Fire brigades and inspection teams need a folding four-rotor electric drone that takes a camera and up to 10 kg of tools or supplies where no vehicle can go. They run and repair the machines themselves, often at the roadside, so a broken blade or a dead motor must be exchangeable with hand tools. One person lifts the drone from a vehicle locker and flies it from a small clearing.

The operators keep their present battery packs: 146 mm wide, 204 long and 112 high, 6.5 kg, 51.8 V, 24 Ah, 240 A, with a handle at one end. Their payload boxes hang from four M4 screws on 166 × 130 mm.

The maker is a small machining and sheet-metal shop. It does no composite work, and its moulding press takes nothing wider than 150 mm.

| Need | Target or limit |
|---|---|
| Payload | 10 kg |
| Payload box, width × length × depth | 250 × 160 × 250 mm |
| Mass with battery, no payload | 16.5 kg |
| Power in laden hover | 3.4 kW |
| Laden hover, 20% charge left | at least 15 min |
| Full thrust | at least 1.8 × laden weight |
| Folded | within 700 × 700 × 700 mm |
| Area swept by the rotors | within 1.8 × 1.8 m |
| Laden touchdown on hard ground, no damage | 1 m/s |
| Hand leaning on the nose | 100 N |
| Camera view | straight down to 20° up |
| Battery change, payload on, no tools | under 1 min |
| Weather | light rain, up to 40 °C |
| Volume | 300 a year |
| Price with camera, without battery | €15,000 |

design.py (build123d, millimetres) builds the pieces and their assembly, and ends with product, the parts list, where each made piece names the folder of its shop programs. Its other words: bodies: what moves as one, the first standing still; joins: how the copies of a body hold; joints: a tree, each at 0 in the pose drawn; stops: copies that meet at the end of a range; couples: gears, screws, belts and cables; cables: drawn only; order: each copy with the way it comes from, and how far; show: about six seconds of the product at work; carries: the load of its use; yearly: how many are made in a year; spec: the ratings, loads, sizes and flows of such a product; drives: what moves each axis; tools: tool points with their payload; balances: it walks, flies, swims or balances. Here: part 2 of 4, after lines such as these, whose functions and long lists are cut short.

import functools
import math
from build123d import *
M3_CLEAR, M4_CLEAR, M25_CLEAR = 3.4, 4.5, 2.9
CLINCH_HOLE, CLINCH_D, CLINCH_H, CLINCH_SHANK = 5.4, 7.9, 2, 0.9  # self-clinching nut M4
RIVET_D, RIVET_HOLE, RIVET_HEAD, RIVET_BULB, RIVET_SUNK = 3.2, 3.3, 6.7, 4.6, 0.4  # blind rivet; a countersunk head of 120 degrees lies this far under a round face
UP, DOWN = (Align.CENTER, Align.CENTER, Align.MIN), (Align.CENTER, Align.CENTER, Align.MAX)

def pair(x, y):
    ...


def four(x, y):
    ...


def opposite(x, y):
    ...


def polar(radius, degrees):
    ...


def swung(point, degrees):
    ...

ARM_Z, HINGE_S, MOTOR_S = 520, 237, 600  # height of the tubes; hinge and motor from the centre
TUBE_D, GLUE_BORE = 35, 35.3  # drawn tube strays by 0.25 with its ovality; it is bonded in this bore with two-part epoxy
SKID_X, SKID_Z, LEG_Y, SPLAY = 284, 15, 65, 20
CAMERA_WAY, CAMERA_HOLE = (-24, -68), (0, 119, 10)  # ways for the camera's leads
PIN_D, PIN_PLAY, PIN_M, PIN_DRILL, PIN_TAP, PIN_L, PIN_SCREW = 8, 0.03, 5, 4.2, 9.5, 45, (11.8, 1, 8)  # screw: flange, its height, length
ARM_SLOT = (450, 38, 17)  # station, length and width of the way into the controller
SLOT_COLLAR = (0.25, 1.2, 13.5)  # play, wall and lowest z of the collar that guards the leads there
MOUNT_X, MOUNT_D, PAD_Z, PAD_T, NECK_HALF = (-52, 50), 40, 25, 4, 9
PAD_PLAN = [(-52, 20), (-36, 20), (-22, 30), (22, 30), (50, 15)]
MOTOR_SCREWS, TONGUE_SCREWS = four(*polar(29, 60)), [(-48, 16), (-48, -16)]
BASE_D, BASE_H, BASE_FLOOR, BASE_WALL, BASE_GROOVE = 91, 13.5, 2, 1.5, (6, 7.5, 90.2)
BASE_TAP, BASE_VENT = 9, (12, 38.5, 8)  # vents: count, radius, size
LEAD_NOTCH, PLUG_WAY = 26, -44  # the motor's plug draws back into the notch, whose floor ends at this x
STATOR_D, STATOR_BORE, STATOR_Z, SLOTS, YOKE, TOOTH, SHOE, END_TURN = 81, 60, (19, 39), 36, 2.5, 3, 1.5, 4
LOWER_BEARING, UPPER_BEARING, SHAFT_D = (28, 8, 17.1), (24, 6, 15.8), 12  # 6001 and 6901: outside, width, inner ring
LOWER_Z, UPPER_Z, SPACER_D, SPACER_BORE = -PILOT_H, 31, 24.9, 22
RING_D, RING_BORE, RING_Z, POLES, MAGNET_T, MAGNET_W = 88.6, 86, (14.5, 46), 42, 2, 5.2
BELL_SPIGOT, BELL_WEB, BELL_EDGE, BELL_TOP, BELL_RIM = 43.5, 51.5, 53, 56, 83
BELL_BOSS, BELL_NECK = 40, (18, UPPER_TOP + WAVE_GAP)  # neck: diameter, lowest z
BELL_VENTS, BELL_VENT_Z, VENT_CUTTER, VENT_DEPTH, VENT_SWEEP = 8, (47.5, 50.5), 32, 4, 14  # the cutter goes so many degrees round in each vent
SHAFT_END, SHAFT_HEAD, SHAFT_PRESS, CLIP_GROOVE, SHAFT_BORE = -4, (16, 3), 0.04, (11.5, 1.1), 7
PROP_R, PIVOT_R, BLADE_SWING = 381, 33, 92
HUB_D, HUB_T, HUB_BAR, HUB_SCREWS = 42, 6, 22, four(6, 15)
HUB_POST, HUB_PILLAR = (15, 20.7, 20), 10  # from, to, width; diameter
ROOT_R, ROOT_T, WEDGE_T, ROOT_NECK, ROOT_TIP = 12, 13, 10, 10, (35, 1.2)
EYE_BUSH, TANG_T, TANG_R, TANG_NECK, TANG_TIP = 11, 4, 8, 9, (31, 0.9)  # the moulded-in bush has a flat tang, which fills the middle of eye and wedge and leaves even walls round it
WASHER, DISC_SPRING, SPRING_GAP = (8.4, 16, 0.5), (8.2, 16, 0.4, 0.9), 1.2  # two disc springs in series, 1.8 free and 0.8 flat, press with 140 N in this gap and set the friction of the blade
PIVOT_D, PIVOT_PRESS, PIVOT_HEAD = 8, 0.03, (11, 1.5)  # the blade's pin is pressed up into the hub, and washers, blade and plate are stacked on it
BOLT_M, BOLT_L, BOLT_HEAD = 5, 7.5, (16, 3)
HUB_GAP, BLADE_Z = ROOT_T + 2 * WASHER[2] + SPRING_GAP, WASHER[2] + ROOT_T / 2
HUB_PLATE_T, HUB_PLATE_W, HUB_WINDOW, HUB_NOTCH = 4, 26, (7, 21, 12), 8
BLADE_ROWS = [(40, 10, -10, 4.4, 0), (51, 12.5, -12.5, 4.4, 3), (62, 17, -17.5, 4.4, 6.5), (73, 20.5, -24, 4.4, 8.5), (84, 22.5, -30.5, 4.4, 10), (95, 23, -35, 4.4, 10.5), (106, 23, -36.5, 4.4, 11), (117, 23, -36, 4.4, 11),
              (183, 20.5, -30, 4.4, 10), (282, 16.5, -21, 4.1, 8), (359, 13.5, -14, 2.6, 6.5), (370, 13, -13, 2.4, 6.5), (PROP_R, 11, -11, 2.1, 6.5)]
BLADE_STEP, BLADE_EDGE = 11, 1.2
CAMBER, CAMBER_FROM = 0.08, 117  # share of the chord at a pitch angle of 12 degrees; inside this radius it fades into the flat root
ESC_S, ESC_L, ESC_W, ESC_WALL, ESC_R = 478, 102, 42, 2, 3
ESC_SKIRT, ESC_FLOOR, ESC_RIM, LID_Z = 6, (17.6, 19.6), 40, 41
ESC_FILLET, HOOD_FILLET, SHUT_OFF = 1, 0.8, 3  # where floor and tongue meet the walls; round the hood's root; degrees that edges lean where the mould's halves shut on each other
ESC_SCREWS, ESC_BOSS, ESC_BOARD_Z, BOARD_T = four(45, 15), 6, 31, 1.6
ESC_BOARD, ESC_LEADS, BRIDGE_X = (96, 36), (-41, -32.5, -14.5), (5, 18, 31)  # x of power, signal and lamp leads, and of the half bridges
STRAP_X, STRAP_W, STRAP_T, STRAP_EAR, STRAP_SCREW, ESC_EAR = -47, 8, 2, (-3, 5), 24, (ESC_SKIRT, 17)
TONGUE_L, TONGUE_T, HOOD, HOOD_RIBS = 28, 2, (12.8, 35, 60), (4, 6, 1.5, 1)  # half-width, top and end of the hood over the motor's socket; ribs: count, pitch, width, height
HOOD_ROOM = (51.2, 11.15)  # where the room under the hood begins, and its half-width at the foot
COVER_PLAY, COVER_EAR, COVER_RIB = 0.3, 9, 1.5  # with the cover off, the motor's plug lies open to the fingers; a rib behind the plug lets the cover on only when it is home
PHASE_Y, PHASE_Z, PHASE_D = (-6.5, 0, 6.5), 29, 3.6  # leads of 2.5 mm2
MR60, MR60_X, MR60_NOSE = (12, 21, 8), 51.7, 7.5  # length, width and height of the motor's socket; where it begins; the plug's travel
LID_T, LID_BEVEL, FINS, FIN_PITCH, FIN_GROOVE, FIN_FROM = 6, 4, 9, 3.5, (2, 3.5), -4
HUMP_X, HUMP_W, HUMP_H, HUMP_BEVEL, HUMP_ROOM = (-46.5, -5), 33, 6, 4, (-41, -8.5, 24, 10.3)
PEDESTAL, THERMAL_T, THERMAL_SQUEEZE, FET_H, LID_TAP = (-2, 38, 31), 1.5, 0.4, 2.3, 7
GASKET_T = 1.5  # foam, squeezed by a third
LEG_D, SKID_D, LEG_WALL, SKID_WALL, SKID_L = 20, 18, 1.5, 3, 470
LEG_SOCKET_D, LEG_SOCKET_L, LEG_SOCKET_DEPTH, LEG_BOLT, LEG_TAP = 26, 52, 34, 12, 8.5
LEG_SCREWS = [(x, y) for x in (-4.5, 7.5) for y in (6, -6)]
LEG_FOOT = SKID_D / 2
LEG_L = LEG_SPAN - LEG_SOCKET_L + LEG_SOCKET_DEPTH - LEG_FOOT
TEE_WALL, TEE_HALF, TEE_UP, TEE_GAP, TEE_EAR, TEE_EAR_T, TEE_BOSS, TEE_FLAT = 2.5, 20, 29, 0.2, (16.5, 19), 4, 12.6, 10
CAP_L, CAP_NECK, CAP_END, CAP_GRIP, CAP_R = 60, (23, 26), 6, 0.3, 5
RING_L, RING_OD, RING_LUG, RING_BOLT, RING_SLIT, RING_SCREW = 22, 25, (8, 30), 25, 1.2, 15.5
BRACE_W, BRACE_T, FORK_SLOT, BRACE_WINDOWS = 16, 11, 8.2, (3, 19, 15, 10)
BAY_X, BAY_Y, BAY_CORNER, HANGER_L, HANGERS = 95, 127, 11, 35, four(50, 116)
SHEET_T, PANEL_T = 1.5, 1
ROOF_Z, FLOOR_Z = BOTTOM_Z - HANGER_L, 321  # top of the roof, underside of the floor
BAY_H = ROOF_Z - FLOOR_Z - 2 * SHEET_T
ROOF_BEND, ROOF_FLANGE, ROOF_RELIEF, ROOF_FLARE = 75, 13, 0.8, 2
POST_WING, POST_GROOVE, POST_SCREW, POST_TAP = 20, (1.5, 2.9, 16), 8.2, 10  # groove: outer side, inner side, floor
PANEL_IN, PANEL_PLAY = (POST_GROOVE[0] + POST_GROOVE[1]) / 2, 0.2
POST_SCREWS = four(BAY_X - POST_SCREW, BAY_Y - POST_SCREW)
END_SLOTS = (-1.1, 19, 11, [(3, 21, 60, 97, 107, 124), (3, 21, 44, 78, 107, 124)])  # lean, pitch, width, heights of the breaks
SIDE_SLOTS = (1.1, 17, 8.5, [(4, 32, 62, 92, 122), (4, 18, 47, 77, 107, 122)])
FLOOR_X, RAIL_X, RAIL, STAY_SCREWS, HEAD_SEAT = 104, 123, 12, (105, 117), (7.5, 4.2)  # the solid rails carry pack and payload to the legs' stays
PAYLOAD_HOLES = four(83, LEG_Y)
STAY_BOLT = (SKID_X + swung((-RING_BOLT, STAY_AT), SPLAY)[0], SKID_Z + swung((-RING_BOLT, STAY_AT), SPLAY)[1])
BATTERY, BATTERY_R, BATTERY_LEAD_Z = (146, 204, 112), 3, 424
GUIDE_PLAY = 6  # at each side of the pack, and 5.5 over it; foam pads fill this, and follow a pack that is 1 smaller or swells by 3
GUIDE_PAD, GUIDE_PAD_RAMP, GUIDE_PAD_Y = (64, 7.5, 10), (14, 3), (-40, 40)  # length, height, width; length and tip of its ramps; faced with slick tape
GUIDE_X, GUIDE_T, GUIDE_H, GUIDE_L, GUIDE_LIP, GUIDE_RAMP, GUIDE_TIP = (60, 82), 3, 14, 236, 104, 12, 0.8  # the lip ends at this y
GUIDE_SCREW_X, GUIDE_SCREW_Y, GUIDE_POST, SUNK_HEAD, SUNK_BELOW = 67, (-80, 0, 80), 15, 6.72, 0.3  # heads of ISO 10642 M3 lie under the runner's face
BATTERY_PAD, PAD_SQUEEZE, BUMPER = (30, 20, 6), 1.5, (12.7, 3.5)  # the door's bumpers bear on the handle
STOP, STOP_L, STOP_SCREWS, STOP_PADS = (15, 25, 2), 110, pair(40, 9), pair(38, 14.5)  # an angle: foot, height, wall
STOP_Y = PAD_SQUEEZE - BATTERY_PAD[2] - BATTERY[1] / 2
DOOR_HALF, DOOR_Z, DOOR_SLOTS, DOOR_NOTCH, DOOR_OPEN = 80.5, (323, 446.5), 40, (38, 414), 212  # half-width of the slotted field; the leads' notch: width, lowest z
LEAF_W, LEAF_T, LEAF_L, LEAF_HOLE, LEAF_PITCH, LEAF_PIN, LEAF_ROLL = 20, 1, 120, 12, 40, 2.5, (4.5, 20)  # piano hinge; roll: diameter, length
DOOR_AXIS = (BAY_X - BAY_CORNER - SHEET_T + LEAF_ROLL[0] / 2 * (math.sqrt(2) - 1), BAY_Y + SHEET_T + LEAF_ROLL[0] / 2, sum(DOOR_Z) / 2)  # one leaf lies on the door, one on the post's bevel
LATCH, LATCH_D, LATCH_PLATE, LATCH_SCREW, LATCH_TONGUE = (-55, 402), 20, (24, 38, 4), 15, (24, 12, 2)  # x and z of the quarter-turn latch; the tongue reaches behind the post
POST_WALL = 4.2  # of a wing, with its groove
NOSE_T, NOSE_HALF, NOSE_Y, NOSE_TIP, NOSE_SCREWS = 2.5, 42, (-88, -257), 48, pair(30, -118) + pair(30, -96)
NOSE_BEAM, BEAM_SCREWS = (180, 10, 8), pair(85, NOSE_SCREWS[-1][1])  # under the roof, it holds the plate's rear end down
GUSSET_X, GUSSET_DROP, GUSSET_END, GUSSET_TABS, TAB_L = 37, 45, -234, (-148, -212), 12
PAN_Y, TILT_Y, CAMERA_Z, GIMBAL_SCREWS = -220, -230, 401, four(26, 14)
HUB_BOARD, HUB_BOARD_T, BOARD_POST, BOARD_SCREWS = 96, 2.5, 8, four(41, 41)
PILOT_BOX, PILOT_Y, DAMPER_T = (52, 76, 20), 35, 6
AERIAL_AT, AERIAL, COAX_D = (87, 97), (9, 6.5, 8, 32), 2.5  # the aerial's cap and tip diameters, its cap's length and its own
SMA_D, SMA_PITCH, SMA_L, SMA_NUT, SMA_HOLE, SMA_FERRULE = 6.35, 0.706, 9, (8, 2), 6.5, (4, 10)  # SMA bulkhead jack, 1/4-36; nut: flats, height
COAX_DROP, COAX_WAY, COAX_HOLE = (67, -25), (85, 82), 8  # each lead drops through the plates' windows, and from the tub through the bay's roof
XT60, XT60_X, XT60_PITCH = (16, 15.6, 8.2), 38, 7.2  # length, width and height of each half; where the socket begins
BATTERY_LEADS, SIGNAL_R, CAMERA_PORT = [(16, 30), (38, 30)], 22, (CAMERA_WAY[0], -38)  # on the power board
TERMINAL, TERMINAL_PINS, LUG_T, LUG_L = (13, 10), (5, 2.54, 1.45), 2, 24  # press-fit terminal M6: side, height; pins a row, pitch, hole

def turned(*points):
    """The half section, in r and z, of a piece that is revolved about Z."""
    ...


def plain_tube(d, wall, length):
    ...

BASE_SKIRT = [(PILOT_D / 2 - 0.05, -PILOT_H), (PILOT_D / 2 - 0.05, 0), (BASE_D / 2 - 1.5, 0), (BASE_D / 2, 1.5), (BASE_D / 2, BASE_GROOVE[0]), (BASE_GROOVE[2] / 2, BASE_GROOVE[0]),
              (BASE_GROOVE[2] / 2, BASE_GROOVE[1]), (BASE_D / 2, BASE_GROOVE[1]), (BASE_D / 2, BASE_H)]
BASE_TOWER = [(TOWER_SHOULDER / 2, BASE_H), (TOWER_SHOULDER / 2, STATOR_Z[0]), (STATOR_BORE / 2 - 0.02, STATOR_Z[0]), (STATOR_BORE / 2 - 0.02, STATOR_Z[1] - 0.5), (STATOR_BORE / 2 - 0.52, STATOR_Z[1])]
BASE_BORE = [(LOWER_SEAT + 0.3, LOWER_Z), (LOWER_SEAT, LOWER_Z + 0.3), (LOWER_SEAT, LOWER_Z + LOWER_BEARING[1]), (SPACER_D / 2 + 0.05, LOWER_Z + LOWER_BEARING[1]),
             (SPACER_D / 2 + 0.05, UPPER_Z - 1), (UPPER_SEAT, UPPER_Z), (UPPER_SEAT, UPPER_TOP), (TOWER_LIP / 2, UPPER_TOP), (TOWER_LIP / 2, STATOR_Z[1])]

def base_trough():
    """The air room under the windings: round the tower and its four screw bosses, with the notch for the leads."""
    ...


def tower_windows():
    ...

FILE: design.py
def make_motor_base():
    with BuildPart() as base:
        revolve(turned(*BASE_SKIRT, *BASE_TOWER, *BASE_BORE[::-1]), Axis.Z)
        extrude(Plane.XY.offset(BASE_FLOOR) * base_trough(), amount=BASE_H - BASE_FLOOR, mode=Mode.SUBTRACT)
        with Locations((PLUG_WAY, 0)):
            Box(BASE_D, LEAD_NOTCH, BASE_FLOOR, align=(Align.MAX, Align.CENTER, Align.MIN), mode=Mode.SUBTRACT)
        with PolarLocations(BASE_VENT[1], BASE_VENT[0], 180 / BASE_VENT[0]):
            Cylinder(BASE_VENT[2] / 2, BASE_FLOOR, align=UP, mode=Mode.SUBTRACT)
        extrude(tower_windows(), amount=STATOR_Z[1], mode=Mode.SUBTRACT)
        with Locations(*MOTOR_SCREWS):
            Cylinder(2, BASE_TAP, align=UP, mode=Mode.SUBTRACT)
            Cylinder(1.65, BASE_TAP + 2, align=UP, mode=Mode.SUBTRACT)
    return base.part


def make_stator_core():
    with BuildPart() as core:
        with BuildSketch(Plane.XY.offset(STATOR_Z[0])):
            Circle(STATOR_D / 2)
            Circle(STATOR_D / 2 - SHOE, mode=Mode.SUBTRACT)
            with PolarLocations(STATOR_D / 2, SLOTS, 180 / SLOTS):
                Rectangle(6, 1.6, mode=Mode.SUBTRACT)
            with PolarLocations(STATOR_BORE / 2 + 1, SLOTS):
                Rectangle((STATOR_D - STATOR_BORE) / 2 - 2, TOOTH, align=(Align.MIN, Align.CENTER))
            Circle(STATOR_BORE / 2 + YOKE)
            Circle(STATOR_BORE / 2, mode=Mode.SUBTRACT)
        extrude(amount=STATOR_Z[1] - STATOR_Z[0])
    return core.part


def make_stator_winding():
    inner, outer, height = STATOR_BORE / 2 + YOKE + 0.3, STATOR_D / 2 - SHOE - 0.4, STATOR_Z[1] - STATOR_Z[0]
    with BuildPart() as coil:
        with BuildSketch(Plane.YZ.offset(inner)), Locations((0, sum(STATOR_Z) / 2)):
            SlotOverall(height + 2 * END_TURN, 5.2, rotation=90)
            Rectangle(TOOTH, height, mode=Mode.SUBTRACT)
        extrude(amount=outer - inner)
    with BuildPart() as winding:
        with PolarLocations(0, SLOTS):
            add(coil.part)
        low = STATOR_Z[0] - END_TURN + 1
        revolve(turned((inner + 1, low), (inner + 3, low), (inner + 3, low + 2), (inner + 1, low + 2)), Axis.Z)  # the links from coil to coil
    return winding.part


def make_magnet_set():
    with BuildPart() as magnets:
        with BuildSketch(Plane.XY.offset(STATOR_Z[0])):
            Circle(RING_BORE / 2 - 0.03)
            Circle(RING_BORE / 2 - 0.4, mode=Mode.SUBTRACT)
            with PolarLocations(RING_BORE / 2 - MAGNET_T, POLES):
                Rectangle(MAGNET_T - 0.2, MAGNET_W, align=(Align.MIN, Align.CENTER))
        extrude(amount=STATOR_Z[1] - STATOR_Z[0])
    return magnets.part


RING_INSIDE = [(RING_BORE / 2 + 0.3, RING_Z[1]), (RING_BORE / 2, RING_Z[1] - 0.3), (RING_BORE / 2, RING_Z[0])]


def make_rotor_ring():
    with BuildPart() as ring:
        revolve(turned((RING_D / 2, RING_Z[0]), (RING_D / 2, RING_Z[1]), *RING_INSIDE), Axis.Z)
    return ring.part


BELL_UNDER = [(BELL_NECK[0] / 2, BELL_NECK[1]), (BELL_NECK[0] / 2, BELL_SPIGOT), (RING_BORE / 2 - 0.32, BELL_SPIGOT), (RING_BORE / 2 - 0.02, BELL_SPIGOT + 0.3), (RING_BORE / 2 - 0.02, RING_Z[1]), (RING_D / 2, RING_Z[1])]
BELL_CROWN = [(RING_D / 2, BELL_EDGE - 1), (RING_D / 2 - 1, BELL_EDGE), (HUB_D / 2 + 1, BELL_TOP)]
VENT_R = RING_D / 2 - VENT_DEPTH + VENT_CUTTER / 2


def make_rotor_bell():
    """With ring, magnets and shaft it is balanced to G6.3 in two planes, by epoxy putty in the recess and under the magnets."""
    with BuildPart() as bell:
        revolve(turned((SHAFT_D / 2, BELL_NECK[1]), *BELL_UNDER, *BELL_CROWN, (SHAFT_D / 2, BELL_TOP)), Axis.Z)
        with BuildSketch(Plane.XY.offset(BELL_WEB)):
            Circle(BELL_RIM / 2)
            Circle(BELL_BOSS / 2, mode=Mode.SUBTRACT)
        extrude(amount=BELL_SPIGOT - BELL_WEB, mode=Mode.SUBTRACT)
        with BuildSketch(Plane.XY.offset(BELL_VENT_Z[0])):
            with BuildLine(mode=Mode.PRIVATE) as path:
                CenterArc((0, 0), VENT_R, -VENT_SWEEP / 2, VENT_SWEEP)
            with PolarLocations(0, BELL_VENTS):
                SlotArc(path.wire(), VENT_CUTTER)
        extrude(amount=BELL_VENT_Z[1] - BELL_VENT_Z[0], mode=Mode.SUBTRACT)
        with Locations(*[(x, y, BELL_SPIGOT) for x, y in HUB_SCREWS]):
            Cylinder(2, BELL_TOP, align=UP, mode=Mode.SUBTRACT)
    return bell.part


CLIP_Z = LOWER_Z - 1  # preload and thrust draw the groove's lower flank against the circlip


def shaft_outside(stock=0.0):
    """From the circlip end to the head; the journals have grinding stock before hardening."""
    r, seat, groove = SHAFT_D / 2 + stock, (SHAFT_D + SHAFT_PRESS) / 2 + stock, CLIP_GROOVE[0] / 2
    low, high = CLIP_Z, CLIP_Z + CLIP_GROOVE[1]
    return [(r - 0.5 - stock, SHAFT_END), (r, SHAFT_END + 0.5 + stock), (r, low), (groove, low), (groove, high), (r, high), (r, BELL_NECK[1] + 1), (seat, BELL_NECK[1] + 2),
            (seat, BELL_TOP - 1.5), (groove, BELL_TOP - 1.5), (groove, BELL_TOP), (SHAFT_HEAD[0] / 2 - 0.05, BELL_TOP), (SHAFT_HEAD[0] / 2 - 0.05, BELL_TOP + SHAFT_HEAD[1] - 0.5), (SHAFT_HEAD[0] / 2 - 0.55, BELL_TOP + SHAFT_HEAD[1])]


def make_rotor_shaft():
    with BuildPart() as shaft:
        revolve(turned((SHAFT_BORE / 2, SHAFT_END), *shaft_outside(), (SHAFT_BORE / 2, BELL_TOP + SHAFT_HEAD[1])), Axis.Z)
    return shaft.part


SPACER_L = UPPER_Z - LOWER_Z - LOWER_BEARING[1]
SPACER_OUTSIDE = [(SPACER_D / 2, 0), (SPACER_D / 2, SPACER_L - 1.5), (SPACER_D / 2 - 0.7, SPACER_L)]


def make_bearing_spacer():
    """Between the outer rings; the upper inner ring slides on the shaft under the wave washer."""
    with BuildPart() as spacer:
        revolve(turned(*SPACER_OUTSIDE, (SPACER_BORE / 2, SPACER_L), (SPACER_BORE / 2, 0)), Axis.Z)
    return spacer.part


# ================================================================ Propeller
def hub_plan():
    with BuildSketch() as outline:
        Circle(HUB_D / 2)
        SlotCenterToCenter(2 * PIVOT_R, HUB_BAR)
        fillet([v for v in outline.vertices() if abs(abs(v.Y) - HUB_BAR / 2) < 0.01 and abs(v.X) < HUB_D / 2], 5.1)
    return outline.sketch


def make_propeller_hub():
    with BuildPart() as hub:
        extrude(hub_plan(), amount=HUB_T)
        with BuildSketch(Plane.XY.offset(HUB_T)):  # the posts stop the folded blades
            Circle(HUB_PILLAR / 2)
            with Locations(*pair((HUB_POST[0] + HUB_POST[1]) / 2, 0)):
                RectangleRounded(HUB_POST[1] - HUB_POST[0], HUB_POST[2], 1.5)
        extrude(amount=HUB_GAP)
        Cylinder(SHAFT_HEAD[0] / 2, SHAFT_HEAD[1] + 0.2, align=UP, mode=Mode.SUBTRACT)
        for places, d in ((HUB_SCREWS, M4_CLEAR), (pair(PIVOT_R, 0), PIVOT_D), ([(0, 0)], 5)):
            with Locations(*places):
                Cylinder(d / 2, HUB_T + HUB_GAP, align=UP, mode=Mode.SUBTRACT)
        with Locations(*pair(PIVOT_R, 0)):  # seats of the pins' heads
            Cylinder(PIVOT_HEAD[0] / 2 + 0.2, PIVOT_HEAD[1], align=UP, mode=Mode.SUBTRACT)
    return hub.part


def make_hub_plate():
    with BuildPart() as plate:
        with BuildSketch() as outline:
            Polygon(*[(s * x, s * y) for s in (1, -1) for x, y in ((-PIVOT_R, -ROOT_R), (-HUB_POST[0], -HUB_PLATE_W / 2), (HUB_POST[0], -HUB_PLATE_W / 2), (PIVOT_R, -ROOT_R))], align=None)
            with Locations(*pair(PIVOT_R, 0)):
                Circle(ROOT_R)
                Circle(PIVOT_D / 2, mode=Mode.SUBTRACT)
            with Locations(*pair((HUB_WINDOW[0] + HUB_WINDOW[1]) / 2, 0)):
                RectangleRounded(HUB_WINDOW[1] - HUB_WINDOW[0], HUB_WINDOW[2], 3.1, mode=Mode.SUBTRACT)
            Circle(2.75, mode=Mode.SUBTRACT)
            with Locations(*HUB_SCREWS):  # key and screws pass here, so the propeller comes off whole
                Circle(HUB_NOTCH / 2, mode=Mode.SUBTRACT)
        extrude(amount=HUB_PLATE_T)
    return plate.part


PIVOT_TOP, PIVOT_SEAT = HUB_GAP + HUB_PLATE_T, PIVOT_HEAD[1] - HUB_T  # from the hub's top face


def pivot_outside(stock=0.0):
    """From the tip to the head; the pin takes the blade's pull in double shear, between hub and plate."""
    r, seat, head = (PIVOT_D - PIN_PLAY) / 2 + stock, (PIVOT_D + PIVOT_PRESS) / 2 + stock, PIVOT_HEAD[0] / 2
    return [(r - 0.6 - stock, PIVOT_TOP), (r, PIVOT_TOP - 0.6 - stock), (r, WASHER[2]), (seat, 0), (seat, PIVOT_SEAT + 1), (PIVOT_D / 2 - 0.3, PIVOT_SEAT + 1), (PIVOT_D / 2 - 0.3, PIVOT_SEAT), (head, PIVOT_SEAT), (head, 0.2 - HUB_T)]


def make_blade_pin():
    with BuildPart() as pin:
        revolve(turned((0, PIVOT_TOP), *pivot_outside(), (0, 0.2 - HUB_T)), Axis.Z)
        with Locations((0, 0, PIVOT_TOP)):
            Cylinder(BOLT_M / 2, PIN_TAP, align=DOWN, mode=Mode.SUBTRACT)
            Cylinder(PIN_DRILL / 2, PIN_TAP + 2, align=DOWN, mode=Mode.SUBTRACT)
    return pin.part


BOLT_OUTSIDE = [(BOLT_M / 2 - 0.6, -BOLT_L), (BOLT_M / 2, 0.6 - BOLT_L), (BOLT_M / 2, -1.5), (BOLT_M / 2 - 0.55, -1.5), (BOLT_M / 2 - 0.55, 0), (BOLT_HEAD[0] / 2, 0), (BOLT_HEAD[0] / 2, BOLT_HEAD[1] - 1.5), (BOLT_HEAD[0] / 2 - 3, BOLT_HEAD[1])]
BOLT_SOCKET = (3, 1.8)


def make_blade_bolt():
    with BuildPart() as bolt:
        revolve(turned((0, -BOLT_L), *BOLT_OUTSIDE, (0, BOLT_HEAD[1])), Axis.Z)
        with BuildSketch(Plane.XY.offset(BOLT_HEAD[1])):
            RegularPolygon(BOLT_SOCKET[0] / 2, 6, major_radius=False)
        extrude(amount=-BOLT_SOCKET[1], mode=Mode.SUBTRACT)
        with Locations((0, 0, BOLT_HEAD[1])):
            Cylinder(BOLT_SOCKET[0] / 2, BOLT_SOCKET[1] + 0.4, align=DOWN, mode=Mode.SUBTRACT)  # room for the broach's chips
    return bolt.part


def camber(radius, half, pitch):
    """How far the middle of a section stands over its chord."""
    return CAMBER * pitch / 6 * half * min(1, radius / CAMBER_FROM) ** 2


def aerofoil(radius, lead, trail, thick, pitch):
    """Back and face are splines, joined by round edges."""
    half, middle, rise = (lead - trail - BLADE_EDGE) / 2, (lead + trail) / 2, math.tan(math.radians(pitch))
    with BuildSketch(Plane.YZ.offset(radius - PIVOT_R)) as section:
        with BuildLine():
            for side in (1, -1):
                chord = [side * (1 - k / 4) for k in range(9)]
                points = [(middle + half * c, (middle + half * c) * rise + side * BLADE_EDGE / 2 + (1 - c * c) * (side * (thick - BLADE_EDGE) / 2.05 * (1 + 0.3 * c) + camber(radius, half, pitch))) for c in chord]
                add(Edge.make_spline([(*p, 0) for p in points], parameters=list(range(9))))
                y, z = points[-1]
                ThreePointArc((y, z), (y - side * BLADE_EDGE / 2, z - side * BLADE_EDGE / 2), (y, z - side * BLADE_EDGE))
        make_face()
    return section.sketch


def blade_stations():
    """The rows at even steps along the blade."""
    rows = [BLADE_ROWS[0]]
    for inner, outer in zip(BLADE_ROWS, BLADE_ROWS[1:]):
        count = (outer[0] - inner[0]) // BLADE_STEP
        rows += [tuple(a + (b - a) * k / count for a, b in zip(inner, outer)) for k in range(1, count + 1)]
    return rows


def tang_plan():
    side = [(0, TANG_R), (TANG_NECK, TANG_R), TANG_TIP]
    with BuildSketch() as outline:
        Polygon(*[(x, -y) for x, y in side], *side[::-1], align=None)
        fillet(outline.vertices().group_by(Axis.X)[1], TANG_R)
        fillet(outline.vertices().group_by(Axis.X)[-1], 1)
        Circle(TANG_R)
    return outline.sketch


def make_blade_bush():
    with BuildPart() as bush:
        extrude(tang_plan(), amount=TANG_T / 2, both=True)
        Cylinder(EYE_BUSH / 2, ROOT_T)
        Hole(PIVOT_D / 2)
    return bush.part


@functools.cache
def make_blade_ccw():
    """Eye, wedge and blade are one moulding round the bush. Blades are weighed, and paired within 0.1 g."""
    side = [(0, ROOT_R), (ROOT_NECK, ROOT_R), ROOT_TIP]
    with BuildPart() as blade:
        loft([aerofoil(*row) for row in blade_stations()])
        with BuildSketch():
            Polygon(*[(x, -y) for x, y in side], *side[::-1], align=None)
        extrude(amount=WEDGE_T / 2, both=True, taper=2)
        with BuildSketch():
            Circle(ROOT_R)
        extrude(amount=ROOT_T / 2, both=True, taper=2)
        extrude(tang_plan(), amount=TANG_T / 2, both=True, mode=Mode.SUBTRACT)
        Hole(EYE_BUSH / 2)
    return blade.part


def make_blade_cw():
    with BuildPart() as blade:
        mirror(make_blade_ccw(), Plane.XZ)
    return blade.part


# ================================================================ Speed controller
def esc_plan(inset=0.0):
    with BuildSketch() as outline:
        RectangleRounded(ESC_L - 2 * inset, ESC_W - 2 * inset, max(ESC_R - inset, ESC_FILLET + 0.1))
    return outline.sketch


def case_room(z, inset, height):
    """A room over or under the case's floor, which lies at z."""
    with BuildPart() as room:
        extrude(Plane.XY.offset(z) * esc_plan(inset), amount=height, taper=-0.6)
        fillet(room.faces().sort_by(Axis.Z)[0 if height > 0 else -1].edges(), ESC_FILLET)
    return room.part


def tongue_step():
    """What lies under the tongue; the case's end wall leans back from there to the skirt's edge."""
    start, end, lean = HOOD_ROOM[0], ESC_L + TONGUE_L, math.tan(math.radians(SHUT_OFF))
    with BuildPart() as step:
        with BuildSketch(Plane.XZ) as side:
            Polygon((start - (PAD_Z - ESC_FILLET) * lean, 0), (end, 0), (end, PAD_Z), (start + ESC_FILLET * lean, PAD_Z), align=None)
            fillet(side.vertices().group_by(Axis.Y)[-1].sort_by(Axis.X)[0], ESC_FILLET)
        extrude(amount=2 * ESC_W, both=True)
    return step.part


def hood_room():
    with BuildPart() as room:
        with BuildSketch(Plane.XY.offset(PAD_Z - ESC_FILLET)), Locations((HOOD_ROOM[0], 0)):
            Rectangle(TONGUE_L + 2, 2 * HOOD_ROOM[1], align=(Align.MIN, Align.CENTER))
        extrude(amount=HOOD[1] - ESC_WALL - PAD_Z + ESC_FILLET, taper=SHUT_OFF)
    return room.part


def controller_case_moulding():
    """Parted at the skirt's edge, with a leaning step up to the tongue."""
    end, under, floor = ESC_L / 2, *ESC_FLOOR
    with BuildPart() as case:
        extrude(Plane.XY.offset(ESC_SKIRT) * esc_plan(), amount=ESC_RIM - ESC_SKIRT, taper=0.6)
        with BuildSketch(Plane.XY.offset(PAD_Z)), Locations((end - ESC_R, 0)):  # the end wall is as wide as the tongue that stands on it
            Rectangle(ESC_R + 2, 2 * PAD_PLAN[0][1], align=(Align.MIN, Align.CENTER))
        extrude(amount=ESC_SKIRT - PAD_Z, taper=-1)
        add(tongue_step(), mode=Mode.SUBTRACT)
        with BuildSketch(Plane.XY.offset(ESC_EAR[0])), Locations((STRAP_X, 0)):
            SlotCenterToCenter(2 * STRAP_SCREW, STRAP_W - 1, rotation=90)
        extrude(amount=ESC_EAR[1] - ESC_EAR[0], taper=1)
        with BuildSketch(Plane.XY.offset(PAD_Z)), Locations((end - ESC_R, 0)):
            Rectangle(TONGUE_L + ESC_R, 2 * PAD_PLAN[0][1], align=(Align.MIN, Align.CENTER))
        extrude(amount=TONGUE_T, taper=1)
        with BuildSketch(Plane.XY.offset(PAD_Z)), Locations((end - 1.5, 0)):
            Rectangle(HOOD[2] - end + 1.5, 2 * HOOD[0], align=(Align.MIN, Align.CENTER))
        extrude(amount=HOOD[1] - PAD_Z, taper=1)
        roots = case.edges().filter_by_position(Axis.X, end - 1, HOOD[2] - 1).filter_by_position(Axis.Z, PAD_Z + TONGUE_T - 0.1, HOOD[1] + 0.1)
        fillet([e for e in roots if e.is_interior], HOOD_FILLET)
        count, pitch, width, high = HOOD_RIBS
        with BuildSketch(Plane.XY.offset(HOOD[1])), Locations((end - 1, 0)), GridLocations(0, pitch, 1, count):
            Rectangle(HOOD[2] - end + 0.5, width, align=(Align.MIN, Align.CENTER))
        extrude(amount=high, taper=5)
        add(hood_room(), mode=Mode.SUBTRACT)
        with Locations((MOTOR_S - ESC_S, 0, PAD_Z)):
            Cylinder(BASE_D / 2 + 0.5, TONGUE_T, align=UP, mode=Mode.SUBTRACT)
        add([case_room(floor, ESC_WALL + 0.5, ESC_RIM - floor), case_room(under, ESC_WALL + 0.4, ESC_SKIRT - under)], mode=Mode.SUBTRACT)
        Cylinder(TUBE_D / 2, ESC_L + 2, rotation=(0, 90, 0), mode=Mode.SUBTRACT)
        with Locations(*[(x, y, floor) for x, y in ESC_SCREWS]):
            Cone(ESC_BOSS / 2 + 0.9, ESC_BOSS / 2 + 0.7, ESC_BOARD_Z - floor, align=UP)
        with Locations(*[(x, y, under) for x, y in ESC_SCREWS]):
            Cone(M25_CLEAR / 2, M25_CLEAR / 2 + 0.15, ESC_BOARD_Z - under, align=UP, mode=Mode.SUBTRACT)
        play, wall, low = SLOT_COLLAR
        for z, inset, amount, mode in ((under, play, low - under, Mode.ADD), (low, play + wall, floor - low, Mode.SUBTRACT)):
            with BuildSketch(Plane.XY.offset(z)), Locations((ARM_SLOT[0] - ESC_S, 0)):
                SlotOverall(*(size - 2 * inset for size in ARM_SLOT[1:]))
            extrude(amount=amount, taper=1, mode=mode)
        with Locations((STRAP_X, STRAP_SCREW, ESC_EAR[0]), (STRAP_X, -STRAP_SCREW, ESC_EAR[0]), *[(x + MOTOR_S - ESC_S, y, PAD_Z) for x, y in TONGUE_SCREWS]):
            Cylinder(M25_CLEAR / 2, ESC_EAR[1] - ESC_EAR[0], align=UP, mode=Mode.SUBTRACT)
    return case.part


def make_controller_case():
    with BuildPart() as case:
        add(controller_case_moulding())
        with Locations(*[(ESC_L / 2 - 1, y, PHASE_Z) for y in PHASE_Y]):
            Cylinder(PHASE_D / 2 + 0.1, 5, rotation=(0, 90, 0), mode=Mode.SUBTRACT)
    return case.part


COVER_Z, PLUG_BACK = PAD_Z + TONGUE_T, MR60_X + 1.5 * MR60[0]

def make_plug_cover():
    """It stands on the case's tongue, under the same two screws, and reaches from the hood to the motor."""
    motor, start = MOTOR_S - ESC_S, HOOD[2] + COVER_PLAY
    screws = [(x + motor, y) for x, y in TONGUE_SCREWS]
    with BuildPart() as cover:
        with BuildSketch(Plane.XY.offset(COVER_Z)), Locations((start, 0)):
            Rectangle(TONGUE_L, 2 * HOOD[0], align=(Align.MIN, Align.CENTER))
        extrude(amount=HOOD[1] - COVER_Z, taper=1)
        with BuildSketch(Plane.XY.offset(COVER_Z)), Locations((screws[0][0], 0)):
            RectangleRounded(COVER_EAR, 2 * PAD_PLAN[0][1], 2)
        extrude(amount=ESC_WALL, taper=1)
        add(hood_room(), mode=Mode.SUBTRACT)
        with BuildSketch(Plane.XY.offset(HOOD[1] - ESC_WALL)), Locations((PLUG_BACK + COVER_PLAY, 0)):
            Rectangle(COVER_RIB, 2 * HOOD[0] - ESC_WALL, align=(Align.MIN, Align.CENTER))
        extrude(amount=PHASE_Z + PHASE_D / 2 + COVER_PLAY - HOOD[1] + ESC_WALL, taper=1)
        with Locations((motor, 0, COVER_Z)):
            Cone(BASE_D / 2 + 0.5, BASE_D / 2 + 0.7, HOOD[1] - COVER_Z, align=UP, mode=Mode.SUBTRACT)
        with Locations(*[(x, y, COVER_Z) for x, y in screws]):
            Cylinder(M25_CLEAR / 2, ESC_WALL, align=UP, mode=Mode.SUBTRACT)
    return cover.part


PEDESTAL_Z = ESC_BOARD_Z + BOARD_T + FET_H + THERMAL_T - THERMAL_SQUEEZE


def hump_plan(inset=0.0):
    with BuildSketch() as outline, Locations((sum(HUMP_X) / 2, 0)):
        RectangleRounded(HUMP_X[1] - HUMP_X[0] - 2 * inset, HUMP_W - 2 * inset, HUMP_BEVEL + 0.5 - inset)
    return outline.sketch


def lid_plan(inset=0.0):
    with BuildSketch() as outline:
        RectangleRounded(ESC_L - 2 * inset, ESC_W - 2 * inset, LID_BEVEL + 0.5 - inset)
    return outline.sketch


def fin_grooves():
    with BuildSketch() as grooves, Locations((FIN_FROM + ESC_L / 2, 0)), GridLocations(0, FIN_PITCH, 1, FINS):
        SlotOverall(ESC_L, FIN_GROOVE[0])
    return grooves.sketch


def make_controller_lid():
    top, board = LID_Z + LID_T, ESC_BOARD_Z + BOARD_T
    with BuildPart() as lid:
        extrude(Plane.XY.offset(LID_Z) * lid_plan(), amount=LID_T)
        chamfer(lid.edges().group_by(Axis.Z)[-1], LID_BEVEL)
        extrude(Plane.XY.offset(top) * hump_plan(), amount=HUMP_H)
        chamfer(lid.edges().group_by(Axis.Z)[-1], HUMP_BEVEL)
        extrude(Plane.XY.offset(top) * fin_grooves(), amount=-FIN_GROOVE[1], mode=Mode.SUBTRACT)
        with BuildSketch(Plane.XY.offset(LID_Z)), Locations(((HUMP_ROOM[0] + HUMP_ROOM[1]) / 2, 0)):  # room for the capacitors
            RectangleRounded(HUMP_ROOM[1] - HUMP_ROOM[0], HUMP_ROOM[2], 4.1)
        extrude(amount=HUMP_ROOM[3], mode=Mode.SUBTRACT)
        with BuildSketch(Plane.XY.offset(PEDESTAL_Z)), Locations(((PEDESTAL[0] + PEDESTAL[1]) / 2, 0)):  # it takes the heat of the transistors
            RectangleRounded(PEDESTAL[1] - PEDESTAL[0], PEDESTAL[2], 8)
        extrude(amount=LID_Z - PEDESTAL_Z)
        with Locations(*[(x, y, board) for x, y in ESC_SCREWS]):
            Cylinder(ESC_BOSS / 2, LID_Z - board, align=UP)
            Cylinder(1.25, LID_TAP, align=UP, mode=Mode.SUBTRACT)
            Cylinder(1.025, LID_TAP + 1.5, align=UP, mode=Mode.SUBTRACT)
    return lid.part


def make_lid_gasket():  # it keeps rain out of the seam; the slot in the case's floor drains into the tube
    with BuildPart() as gasket:
        with BuildSketch():
            add(lid_plan(0.2))
            add(esc_plan(ESC_WALL + 0.4), mode=Mode.SUBTRACT)
        extrude(amount=GASKET_T)
    return gasket.part


def make_thermal_pad():  # heat-conducting silicone
    with BuildPart() as pad:
        with BuildSketch():
            RectangleRounded(PEDESTAL[1] - PEDESTAL[0], PEDESTAL[2], 8)
        extrude(amount=THERMAL_T)
    return pad.part


def make_controller_board():
    with BuildPart() as board:
        with BuildSketch():
            Rectangle(*ESC_BOARD)
            with Locations(*ESC_SCREWS):
                Circle(1.35, mode=Mode.SUBTRACT)
            with Locations((ESC_LEADS[0], XT60_PITCH / 2), (ESC_LEADS[0], -XT60_PITCH / 2), *[(x, 0) for x in BRIDGE_X]):
                Circle(1.5, mode=Mode.SUBTRACT)
        extrude(amount=BOARD_T)
    return board.part


def make_controller_strap():
    """In the plane of its side; y points away from the controller."""
    with BuildPart() as strap:
        with BuildSketch() as side:
            Circle(TUBE_D / 2 + STRAP_T)
            with Locations((0, -sum(STRAP_EAR) / 2)):
                Rectangle(2 * STRAP_SCREW + STRAP_W - 1, STRAP_EAR[1] - STRAP_EAR[0])
            with Locations((0, -STRAP_EAR[1])):
                Rectangle(80, 40, align=(Align.CENTER, Align.MAX), mode=Mode.SUBTRACT)
            fillet([v for v in side.vertices() if abs(v.Y + STRAP_EAR[0]) < 0.01 and abs(v.X) < STRAP_SCREW], 3.1)
            Circle(TUBE_D / 2, mode=Mode.SUBTRACT)
            Rectangle(TUBE_D, TUBE_D, align=(Align.CENTER, Align.MAX), mode=Mode.SUBTRACT)
        extrude(amount=STRAP_W / 2, both=True)
        with Locations(*pair(STRAP_SCREW, 0)):
            Cylinder(1.25, 20, rotation=(90, 0, 0), mode=Mode.SUBTRACT)
    return strap.part


# ================================================================ Landing gear
def make_leg_socket():
    """The leg runs along -z; the top face, at the origin, lies level in the product."""
    top = Plane((0, 0, 0), x_dir=(polar(1, SPLAY)[0], 0, -polar(1, SPLAY)[1]), z_dir=(*polar(1, SPLAY)[1:], 0, polar(1, SPLAY)[0]))
    r, bore = LEG_SOCKET_D / 2, LEG_D / 2 + 0.05
    with BuildPart() as socket:
        revolve(turned((bore + 0.5, -LEG_SOCKET_L), (r - 1, -LEG_SOCKET_L), (r, 1 - LEG_SOCKET_L), (r, r), (0, r), (0, LEG_SOCKET_DEPTH - LEG_SOCKET_L), (bore, LEG_SOCKET_DEPTH - LEG_SOCKET_L), (bore, 0.5 - LEG_SOCKET_L)), Axis.Z)
        split(bisect_by=top, keep=Keep.BOTTOM)
        with Locations(top.location), Locations(*LEG_SCREWS):
            Cylinder(2, LEG_TAP, align=DOWN, mode=Mode.SUBTRACT)
            Cylinder(1.65, LEG_TAP + 2, align=DOWN, mode=Mode.SUBTRACT)
        with Locations((0, 0, LEG_BOLT - LEG_SOCKET_L)):
            Cylinder(1.6, LEG_SOCKET_D + 2, rotation=(90, 0, 0), mode=Mode.SUBTRACT)
    return socket.part


LEG_HOLE = LEG_L - LEG_SOCKET_DEPTH + LEG_BOLT


def make_leg():
    with BuildPart() as leg:
        add(plain_tube(LEG_D, LEG_WALL, LEG_L))
        with Locations((0, 0, LEG_HOLE)):
            Cylinder(1.6, LEG_D + 2, rotation=(90, 0, 0), mode=Mode.SUBTRACT)
    return leg.part


def make_skid():
    with BuildPart() as skid:
        with Locations((0, 0, -SKID_L / 2)):
            add(plain_tube(SKID_D, SKID_WALL, SKID_L))
        with Locations((0, 0, LEG_Y), (0, 0, -LEG_Y)):
            Cylinder(1.6, SKID_D + 2, rotation=(0, 90, 0), mode=Mode.SUBTRACT)
    return skid.part


def make_tee_half():
    """The skid lies along x and the leg along y; the mould opens along z."""
    skid, leg = SKID_D / 2 + TEE_WALL, LEG_D / 2 + TEE_WALL
    with BuildPart() as tee:
        Cylinder(skid, 2 * TEE_HALF + 2, rotation=(0, 90, 0))
        Cylinder(leg - 1.01, TEE_UP, rotation=(-90, 0, 0), align=UP)
        with Locations((0, LEG_FOOT - 3, 0)):
            Cylinder(leg, TEE_UP, rotation=(-90, 0, 0), align=UP)
        with BuildSketch() as ears:
            with Locations((0, TEE_EAR[1])):
                SlotCenterToCenter(2 * TEE_EAR[0], 9)
            Rectangle(2 * TEE_EAR[0], TEE_EAR[1], align=(Align.CENTER, Align.MIN))
        extrude(amount=TEE_EAR_T, taper=2)
        with BuildSketch(), Locations((0, -TEE_FLAT / 2)):  # the flat runs up the leg from the bolt's seat
            RectangleRounded(TEE_FLAT, TEE_UP + TEE_FLAT, TEE_FLAT / 2 - 0.5, align=(Align.CENTER, Align.MIN))
        extrude(amount=TEE_BOSS, taper=2)
        with BuildSketch(Plane.XY.offset(TEE_GAP)), Locations((0, -skid - 1)):
            Rectangle(2 * TEE_HALF + 3, TEE_UP + skid + 1, align=(Align.CENTER, Align.MIN))
            with Locations(*pair(TEE_HALF + 5, skid + 1)):
                Rectangle(10, 2 * skid + 2, mode=Mode.SUBTRACT)
        extrude(amount=leg + 1, taper=1.5, mode=Mode.INTERSECT)
        Cylinder(SKID_D / 2, 2 * TEE_HALF + 4, rotation=(0, 90, 0), mode=Mode.SUBTRACT)
        with Locations((0, LEG_FOOT - 3, 0)):
            Cylinder(LEG_D / 2, TEE_UP, rotation=(-90, 0, 0), align=UP, mode=Mode.SUBTRACT)
        with Locations((0, 0), *pair(*TEE_EAR)):
            Cylinder(M3_CLEAR / 2, 2 * leg + 2, mode=Mode.SUBTRACT)
    return tee.part


def make_skid_cap():
    r, neck, bore = SKID_Z, CAP_NECK[0] / 2, SKID_D / 2 - CAP_GRIP
    with BuildPart() as cap:
        with BuildSketch(Plane.XZ) as half:
            Polygon((bore + 0.5, 0), (neck - 0.5, 0), (neck + 0.5, 8), (neck + 1.5, CAP_NECK[1] - 2), (r - 0.2, CAP_NECK[1]), (r, CAP_NECK[1] + 7), (r - 0.6, CAP_NECK[1] + 8), (r, CAP_NECK[1] + 9), (r, CAP_L - 13), (r - 0.6, CAP_L - 12),
                    (r, CAP_L - 11), (r - 0.5, CAP_L), (0, CAP_L), (0, CAP_L - CAP_END), (bore, CAP_L - CAP_END), (bore, 1.5), align=None)
            fillet(half.vertices().group_by(Axis.Y)[-1].sort_by(Axis.X)[-1], CAP_R)
        revolve(axis=Axis.Z)
    return cap.part


def leg_ring_section():
    """The extrusion: a ring with a lug toward +x."""
    with BuildSketch() as section:
        Circle(RING_OD / 2)
        Rectangle(RING_LUG[1], RING_LUG[0], align=(Align.MIN, Align.CENTER))
        Circle(LEG_D / 2, mode=Mode.SUBTRACT)
    return section.sketch


def make_leg_ring():
    with BuildPart() as ring:
        extrude(leg_ring_section(), amount=RING_L / 2, both=True)
        Box(RING_LUG[1], RING_SLIT, RING_L, align=(Align.MIN, Align.CENTER, Align.CENTER), mode=Mode.SUBTRACT)
        with Locations((RING_BOLT, 0, 0)):
            Cylinder(1.6, RING_OD, rotation=(90, 0, 0), mode=Mode.SUBTRACT)
        with Locations((RING_SCREW, 0, 0)):
            Cylinder(1.5, RING_OD, rotation=(90, 0, 0), mode=Mode.SUBTRACT)
            Cylinder(1.6, RING_OD, rotation=(90, 0, 0), align=UP, mode=Mode.SUBTRACT)
    return ring.part


BRACE_BOLT = LEG_Y - RING_BOLT


def make_side_brace():
    count, pitch, length, width = BRACE_WINDOWS
    with BuildPart() as brace:
        with BuildSketch():
            RectangleRounded(2 * BRACE_BOLT + 10, BRACE_W, 1.5)
            with Locations(*pair(BRACE_BOLT + 5, 0)):
                SlotOverall(28, FORK_SLOT, mode=Mode.SUBTRACT)
            with GridLocations(pitch, 0, count, 1):
                RectangleRounded(length, width, 3.1, mode=Mode.SUBTRACT)
        extrude(amount=BRACE_T / 2, both=True)
        with Locations(*pair(BRACE_BOLT, 0)):
            Cylinder(1.5, BRACE_W, rotation=(90, 0, 0), mode=Mode.SUBTRACT)
            Cylinder(1.6, BRACE_W, rotation=(90, 0, 0), align=UP, mode=Mode.SUBTRACT)
    return brace.part


STAY_EYE = (STAY_BOLT[0], STAY_BOLT[1] - FLOOR_Z - SHEET_T)
STAY_FORK, STAY_TAP = 11, 8


def make_bay_stay():
    """In the plane of its side: x from the bay's middle, y up from the floor."""
    x, y = STAY_EYE
    with BuildPart() as stay:
        with BuildSketch() as side:
            Polygon((STAY_SCREWS[0] - 5, 0), (RAIL_X, 0), (x, y - 5.5), (x, y + 5.5), (RAIL_X - 4, y + 5.5), (STAY_SCREWS[0] - 5, 11), align=None)
            with Locations(STAY_EYE):
                Circle(5.5)
        extrude(amount=BRACE_W / 2, both=True)
        with Locations(STAY_EYE):
            Box(2 * STAY_FORK, 4 * y, FORK_SLOT, mode=Mode.SUBTRACT)
        with Locations(STAY_EYE):
            Cylinder(1.5, BRACE_W, mode=Mode.SUBTRACT)
            Cylinder(1.6, BRACE_W, align=UP, mode=Mode.SUBTRACT)
        with Locations(*[(s, 0) for s in STAY_SCREWS]):
            Cylinder(2, STAY_TAP, rotation=(-90, 0, 0), align=UP, mode=Mode.SUBTRACT)
            Cylinder(1.65, STAY_TAP + 1.5, rotation=(-90, 0, 0), align=UP, mode=Mode.SUBTRACT)
    return stay.part


# ================================================================ Battery bay
BAY_PLAN = [(sx * x, sy * y) for sx, sy in ((1, -1), (1, 1), (-1, 1), (-1, -1)) for x, y in ((BAY_X - BAY_CORNER, BAY_Y), (BAY_X, BAY_Y - BAY_CORNER))[:: -sx * sy]]


def roof_edges():
    """Each edge of the roof: its middle, the way out from it in degrees, and half the length of its flange."""
    for (ax, ay), (bx, by) in zip(BAY_PLAN, BAY_PLAN[1:] + BAY_PLAN[:1]):
        yield ((ax + bx) / 2, (ay + by) / 2), math.degrees(math.atan2(ax - bx, by - ay)), math.hypot(bx - ax, by - ay) / 2 - ROOF_RELIEF


def guide_screws():
    return [(side * GUIDE_SCREW_X, y) for side in (1, -1) for y in GUIDE_SCREW_Y]


def roof_flat():
    with BuildSketch() as flat:
        Polygon(*BAY_PLAN, align=None)
        with Locations((0, 50), (0, -40)):
            RectangleRounded(116, 78, 14, mode=Mode.SUBTRACT)
        for places, d in ((HANGERS + POST_SCREWS + NOSE_SCREWS[2:] + BEAM_SCREWS, M4_CLEAR), (guide_screws(), M3_CLEAR), (NOSE_SCREWS[:2], CLINCH_HOLE), (opposite(*COAX_WAY), COAX_HOLE)):
            with Locations(*places):
                Circle(d / 2, mode=Mode.SUBTRACT)
    return flat.sketch


def make_bay_roof():
    """The underside lies on z = 0; the flanges bend down on an inner radius of one thickness."""
    t = SHEET_T
    with BuildPart() as roof:
        extrude(roof_flat(), amount=t)
        for middle, way, half in roof_edges():
            at = Pos(*middle, -t) * Rot(0, 0, way)
            root = Plane.YZ * Pos(0, 1.5 * t) * Face.make_rect(2 * half, t)
            revolve(at * root, Axis.Y.located(at), ROOF_BEND)
            flange = Face(Wire.make_polygon([(0, -half, t), (ROOF_FLANGE, -half - ROOF_FLARE, t), (ROOF_FLANGE, half + ROOF_FLARE, t), (0, half, t)]))
            extrude(at * Rot(0, ROOF_BEND, 0) * flange, amount=t)
    return roof.part


def bay_post_section():
    """The extrusion of the corner at +x, +y, from that corner; each wing has a groove for a panel."""
    outer, inner, floor = POST_GROOVE
    wing = [(0, -BAY_CORNER), (0, -POST_WING), (-outer, -POST_WING), (-outer, -floor), (-inner, -floor), (-inner, -POST_WING), (-POST_WALL, -POST_WING), (-POST_WALL, 1.5 - floor), (-9.5, -12)]
    return wing + [(y, x) for x, y in wing[::-1]]


def make_bay_post():
    with BuildPart() as post:
        with BuildSketch():
            Polygon(*bay_post_section()[::-1], align=None)
        extrude(amount=BAY_H)
        for z, align in ((0, UP), (BAY_H, DOWN)):
            with Locations((-POST_SCREW, -POST_SCREW, z)):
                Cylinder(2, POST_TAP, align=align, mode=Mode.SUBTRACT)
                Cylinder(1.65, POST_TAP + 2, align=align, mode=Mode.SUBTRACT)
    return post.part


DOOR_HINGE = Pos(*DOOR_AXIS)
LEAVES = [DOOR_HINGE * Rot(0, 0, -45), DOOR_HINGE]  # the fixed leaf reaches toward +x and the moving one toward -x; their backs face -y
LEAF_HOLES = [-LEAF_PITCH, 0, LEAF_PITCH]


def hinge_post_holes():
    """On the post's bevel, in the post's frame; z points out."""
    return [Pos(-BAY_X, -BAY_Y, -FLOOR_Z - SHEET_T) * LEAVES[0] * Pos(LEAF_HOLE, -LEAF_ROLL[0] / 2, z) * Rot(-90, 0, 0) for z in LEAF_HOLES]


def make_door_post():
    with BuildPart() as post:
        add(make_bay_post())
        with Locations(*hinge_post_holes()):
            Cylinder(1.5, 10, align=DOWN, mode=Mode.SUBTRACT)
    return post.part


def slanted_slots(half, lean, pitch, width, breaks):
    """Rows of slanted slots over a panel; neighbouring rows break at different heights."""
    bands = [[(low + 2, high - 2) for low, high in zip(row, row[1:])] for row in breaks]
    with BuildSketch() as slots:
        for k in range(-14, 15):
            for low, high in bands[k % len(bands)]:
                a, b = (k * pitch + lean * (z - BAY_H / 2) for z in (low, high))
                if min(abs(a), abs(b)) < half - width:
                    Polygon((a - width / 2, low), (a + width / 2, low), (b + width / 2, high), (b - width / 2, high), align=None)
        Rectangle(2 * half, 2 * BAY_H, mode=Mode.INTERSECT)
    return slots.sketch


END_HALF, SIDE_HALF = (size - POST_GROOVE[2] - PANEL_PLAY for size in (BAY_X, BAY_Y))
PANEL_H = BAY_H - PANEL_PLAY
GUSSET_TAB_Z = (BAY_H + SHEET_T - GUSSET_DROP + 2, 6)  # from the panel's lower edge: bottom and height


def make_front_panel():
    with BuildPart() as panel:
        with BuildSketch():
            Rectangle(2 * END_HALF, PANEL_H, align=(Align.CENTER, Align.MIN))
            add(slanted_slots(END_HALF - 4.5, *END_SLOTS), mode=Mode.SUBTRACT)
            with Locations(*pair(GUSSET_X, GUSSET_TAB_Z[0] + GUSSET_TAB_Z[1] / 2)):
                Rectangle(NOSE_T + 6, GUSSET_TAB_Z[1] + 4)
                Rectangle(NOSE_T + 0.2, GUSSET_TAB_Z[1] + 0.2, mode=Mode.SUBTRACT)
            with Locations(CAMERA_HOLE[:2]):
                Circle(CAMERA_HOLE[2] / 2 + 3.5)
                Circle(CAMERA_HOLE[2] / 2, mode=Mode.SUBTRACT)
        extrude(amount=PANEL_T / 2, both=True)
    return panel.part


def make_side_panel():
    with BuildPart() as panel:
        with BuildSketch():
            Rectangle(2 * SIDE_HALF, PANEL_H, align=(Align.CENTER, Align.MIN))
            add(slanted_slots(SIDE_HALF - 5, *SIDE_SLOTS), mode=Mode.SUBTRACT)
        extrude(amount=PANEL_T / 2, both=True)
    return panel.part


def make_bay_door():
    """Seen from behind, so that x is the product's -x; y is measured from the floor."""
    deck = FLOOR_Z + SHEET_T
    (low, top), notch = (z - deck for z in DOOR_Z), DOOR_NOTCH[1] - deck
    with BuildPart() as door:
        with BuildSketch(mode=Mode.PRIVATE) as slots:
            add(slanted_slots(DOOR_SLOTS, *END_SLOTS))
            Rectangle(2 * DOOR_HALF, 2 * notch - 12, mode=Mode.INTERSECT)
        with BuildSketch(mode=Mode.PRIVATE) as flat:
            with Locations((0, (low + top) / 2)):
                RectangleRounded(2 * DOOR_HALF, top - low, 2)
            add([face for face in slots.faces() if face.area > 60], mode=Mode.SUBTRACT)
            with Locations((0, top)):
                RectangleRounded(DOOR_NOTCH[0], 2 * (top - notch), 6, mode=Mode.SUBTRACT)
            with Locations((-LATCH[0], LATCH[1] - deck)):
                Circle(LATCH_D / 2 + 0.2, mode=Mode.SUBTRACT)
                with Locations((0, LATCH_SCREW), (0, -LATCH_SCREW)):
                    Circle(M3_CLEAR / 2, mode=Mode.SUBTRACT)
            with Locations(*[(LEAF_HOLE - DOOR_AXIS[0], DOOR_AXIS[2] + z - deck) for z in LEAF_HOLES]):
                Circle(RIVET_HOLE / 2, mode=Mode.SUBTRACT)
        extrude(flat.sketch, amount=SHEET_T)
    return door.part


def stay_screws():
    return [p for x in STAY_SCREWS for p in four(x, LEG_Y)]


def make_bay_floor():
    with BuildPart() as floor:
        with BuildSketch() as flat:
            Polygon(*[(x + math.copysign(FLOOR_X - BAY_X, x) * (abs(x) == BAY_X), y - math.copysign(FLOOR_X - BAY_X, y) * (abs(x) == BAY_X)) for x, y in BAY_PLAN], align=None)
            with Locations((0, LEG_Y), (0, -LEG_Y)):
                RectangleRounded(2 * RAIL_X, BRACE_W + 4, 3)
            with Locations(*pair(31, 0)):
                RectangleRounded(52, 96, 8, mode=Mode.SUBTRACT)
            with Locations(*four(31, 89)):
                RectangleRounded(52, 24, 8, mode=Mode.SUBTRACT)
            for places, d in ((POST_SCREWS + stay_screws(), M4_CLEAR), (guide_screws() + [(x, STOP_Y - y) for x, y in STOP_SCREWS], M3_CLEAR), (opposite(*AERIAL_AT), SMA_HOLE)):
                with Locations(*places):
                    Circle(d / 2, mode=Mode.SUBTRACT)
        extrude(amount=SHEET_T)
    return floor.part


def make_payload_rail():  # four M4 on 166 x 130 take the payload
    with BuildPart() as rail:
        Box(2 * RAIL_X, RAIL, RAIL)
        with Locations(*pair(PAYLOAD_HOLES[0][0], 0)):
            Hole(2)
        with Locations(*[Pos(x, y, -RAIL / 2) * Rot(180, 0, 0) for s in STAY_SCREWS for x, y in pair(s, 0)]):
            CounterBoreHole(M4_CLEAR / 2, HEAD_SEAT[0] / 2, HEAD_SEAT[1])
    return rail.part


def guide_lip():
    """The lip beside the pack, in plan; its ends are bevelled to lead the pack in."""
    face, back = BATTERY[0] / 2 + GUIDE_PLAY, GUIDE_X[1]
    with BuildSketch() as lip:
        Polygon((back, -GUIDE_LIP), (back, GUIDE_LIP), (back - 1, GUIDE_LIP), (face, GUIDE_LIP - GUIDE_RAMP), (face, GUIDE_RAMP - GUIDE_LIP), (back - 1, -GUIDE_LIP), align=None)
    return lip.sketch


def guide_runner():
    """The runner under the pack, in y and z, with a ramp at each end."""
    end = GUIDE_L / 2
    with BuildSketch() as runner:
        Polygon((-end, 0), (end, 0), (end, GUIDE_TIP), (end - GUIDE_RAMP, GUIDE_T), (GUIDE_RAMP - end, GUIDE_T), (-end, GUIDE_TIP), align=None)
    return runner.sketch


def make_battery_guide():
    with BuildPart() as guide:
        extrude(Plane.YZ.offset(GUIDE_X[0]) * guide_runner(), amount=GUIDE_X[1] - GUIDE_X[0])
        extrude(guide_lip(), amount=GUIDE_H)
        with Locations(*[(GUIDE_SCREW_X, y, GUIDE_T) for y in GUIDE_SCREW_Y]):
            CounterSinkHole(M3_CLEAR / 2, SUNK_HEAD / 2 + SUNK_BELOW, GUIDE_T, 90)
    return guide.part


def make_guide_pad():
    """In the plane of its side: x runs along the guide, and y toward the pack."""
    (length, height, width), (ramp, tip) = GUIDE_PAD, GUIDE_PAD_RAMP
    half = [(length / 2, 0), (length / 2, tip), (length / 2 - ramp, height)]
    with BuildPart() as pad:
        with BuildSketch():
            Polygon(*half, *[(-x, y) for x, y in half[::-1]], align=None)
        extrude(amount=width)
    return pad.part


def make_battery_stop():
    foot, height, wall = STOP
    with BuildPart() as stop:
        with BuildSketch(Plane.YZ):
            Polygon((0, 0), (foot, 0), (foot, wall), (wall, wall), (wall, height), (0, height), align=None)
        extrude(amount=STOP_L / 2, both=True)
        with Locations(*STOP_SCREWS):
            Cylinder(M3_CLEAR / 2, wall, align=UP, mode=Mode.SUBTRACT)
    return stop.part


def make_battery_pad():
    with BuildPart() as pad:
        with BuildSketch():
            RectangleRounded(*BATTERY_PAD[:2], 3)
        extrude(amount=BATTERY_PAD[2])
    return pad.part


# ================================================================ Nose plate
def make_nose_plate():
    rear, front = NOSE_Y
    with BuildPart() as plate:
        with BuildSketch() as flat:
            half = [(NOSE_HALF, rear), (NOSE_HALF, front + 30), (NOSE_TIP, front + 12), (NOSE_TIP - 8, front), (8, front + 4), (8, front + 7)]
            Polygon(*[(-x, y) for x, y in half], *half[::-1], align=None)
            fillet([v for v in flat.vertices() if abs(v.X) > 10], 4)
            with Locations((0, -186)) as middle:  # four windows leave a cross
                for turn in (0, 90, 180, 270):
                    Polygon(*[swung(p, turn) for p in ((4, 0), (19, -15), (19, 15))], align=None, mode=Mode.SUBTRACT)
            with Locations((0, PAN_Y), (0, PAN_Y - 15)):
                SlotOverall(16, 5, mode=Mode.SUBTRACT)
            with Locations(*pair(27, -178), *pair(27, -194)):
                SlotOverall(8, 3.5, mode=Mode.SUBTRACT)
            with Locations(*[p for y in GUSSET_TABS for p in pair(GUSSET_X, y)]):
                Rectangle(NOSE_T + 0.2, TAB_L + 0.2, mode=Mode.SUBTRACT)
            for places, d in ((NOSE_SCREWS + pair(NOSE_TIP - 7, front + 11), M4_CLEAR), ([(x, y + PAN_Y) for x, y in GIMBAL_SCREWS], M3_CLEAR)):
                with Locations(*places):
                    Circle(d / 2, mode=Mode.SUBTRACT)
        extrude(amount=NOSE_T)
    return plate.part


def make_nose_beam():
    with BuildPart() as beam:
        Box(*NOSE_BEAM, align=DOWN)
        with Locations(*[(x, 0) for x, _ in NOSE_SCREWS[2:] + BEAM_SCREWS]):
            Cylinder(2, NOSE_BEAM[2], align=DOWN, mode=Mode.SUBTRACT)
    return beam.part


def make_nose_gusset():
    """In the plane of its side: x is the product's y, and y is measured from the nose plate's underside."""
    panel, clear, tab = -BAY_Y + PANEL_IN - PANEL_T / 2, -BAY_Y - 7.5, GUSSET_TAB_Z[0] - BAY_H - SHEET_T
    with BuildPart() as gusset:
        with BuildSketch():
            Polygon((GUSSET_END, 0), (GUSSET_END, -4), (clear - 20, -GUSSET_DROP), (panel, -GUSSET_DROP), (panel, -20), (clear, -20), (clear, 0), align=None)
            with Locations(*[(y, 0) for y in GUSSET_TABS]):
                Rectangle(TAB_L, NOSE_T, align=(Align.CENTER, Align.MIN))
            with Locations((panel, tab)):
                Rectangle(PANEL_T + 1, GUSSET_TAB_Z[1], align=(Align.MIN, Align.MIN))
            Polygon((-207, -8), (-172, -25), (-172, -8), align=None, mode=Mode.SUBTRACT)
            Polygon((-165, -8), (-165, -29), (-151, -36), (-143, -36), (-143, -8), align=None, mode=Mode.SUBTRACT)
        extrude(amount=NOSE_T / 2, both=True)
    return gusset.part


# ================================================================ Boards and pads
def make_power_board():
    with BuildPart() as board:
        with BuildSketch():
            Rectangle(HUB_BOARD, HUB_BOARD)
            with Locations(*BOARD_SCREWS):
                Circle(1.6, mode=Mode.SUBTRACT)
            count, pitch, hole = TERMINAL_PINS
            with Locations(*BATTERY_LEADS), GridLocations(pitch, pitch, count, count):
                Circle(hole / 2, mode=Mode.SUBTRACT)
            with PolarLocations(XT60_X + 0.6, 4), Locations((0, XT60_PITCH / 2), (0, -XT60_PITCH / 2)):
                Circle(1.35, mode=Mode.SUBTRACT)
        extrude(amount=HUB_BOARD_T)
    return board.part


def make_damper_pad():
    with BuildPart() as pad:
        with BuildSketch():
            RectangleRounded(PILOT_BOX[0] - 4, 14, 3)
        extrude(amount=DAMPER_T)
    return pad.part


# ================================================================ Bought units
PAN_TOP, PAN_SEAM, PAN_D, SPINDLE, ROLL_SEAM, ROLL_D = ROOF_Z - CAMERA_Z, 35, 25, 8, 32, 24  # from the tilt axis
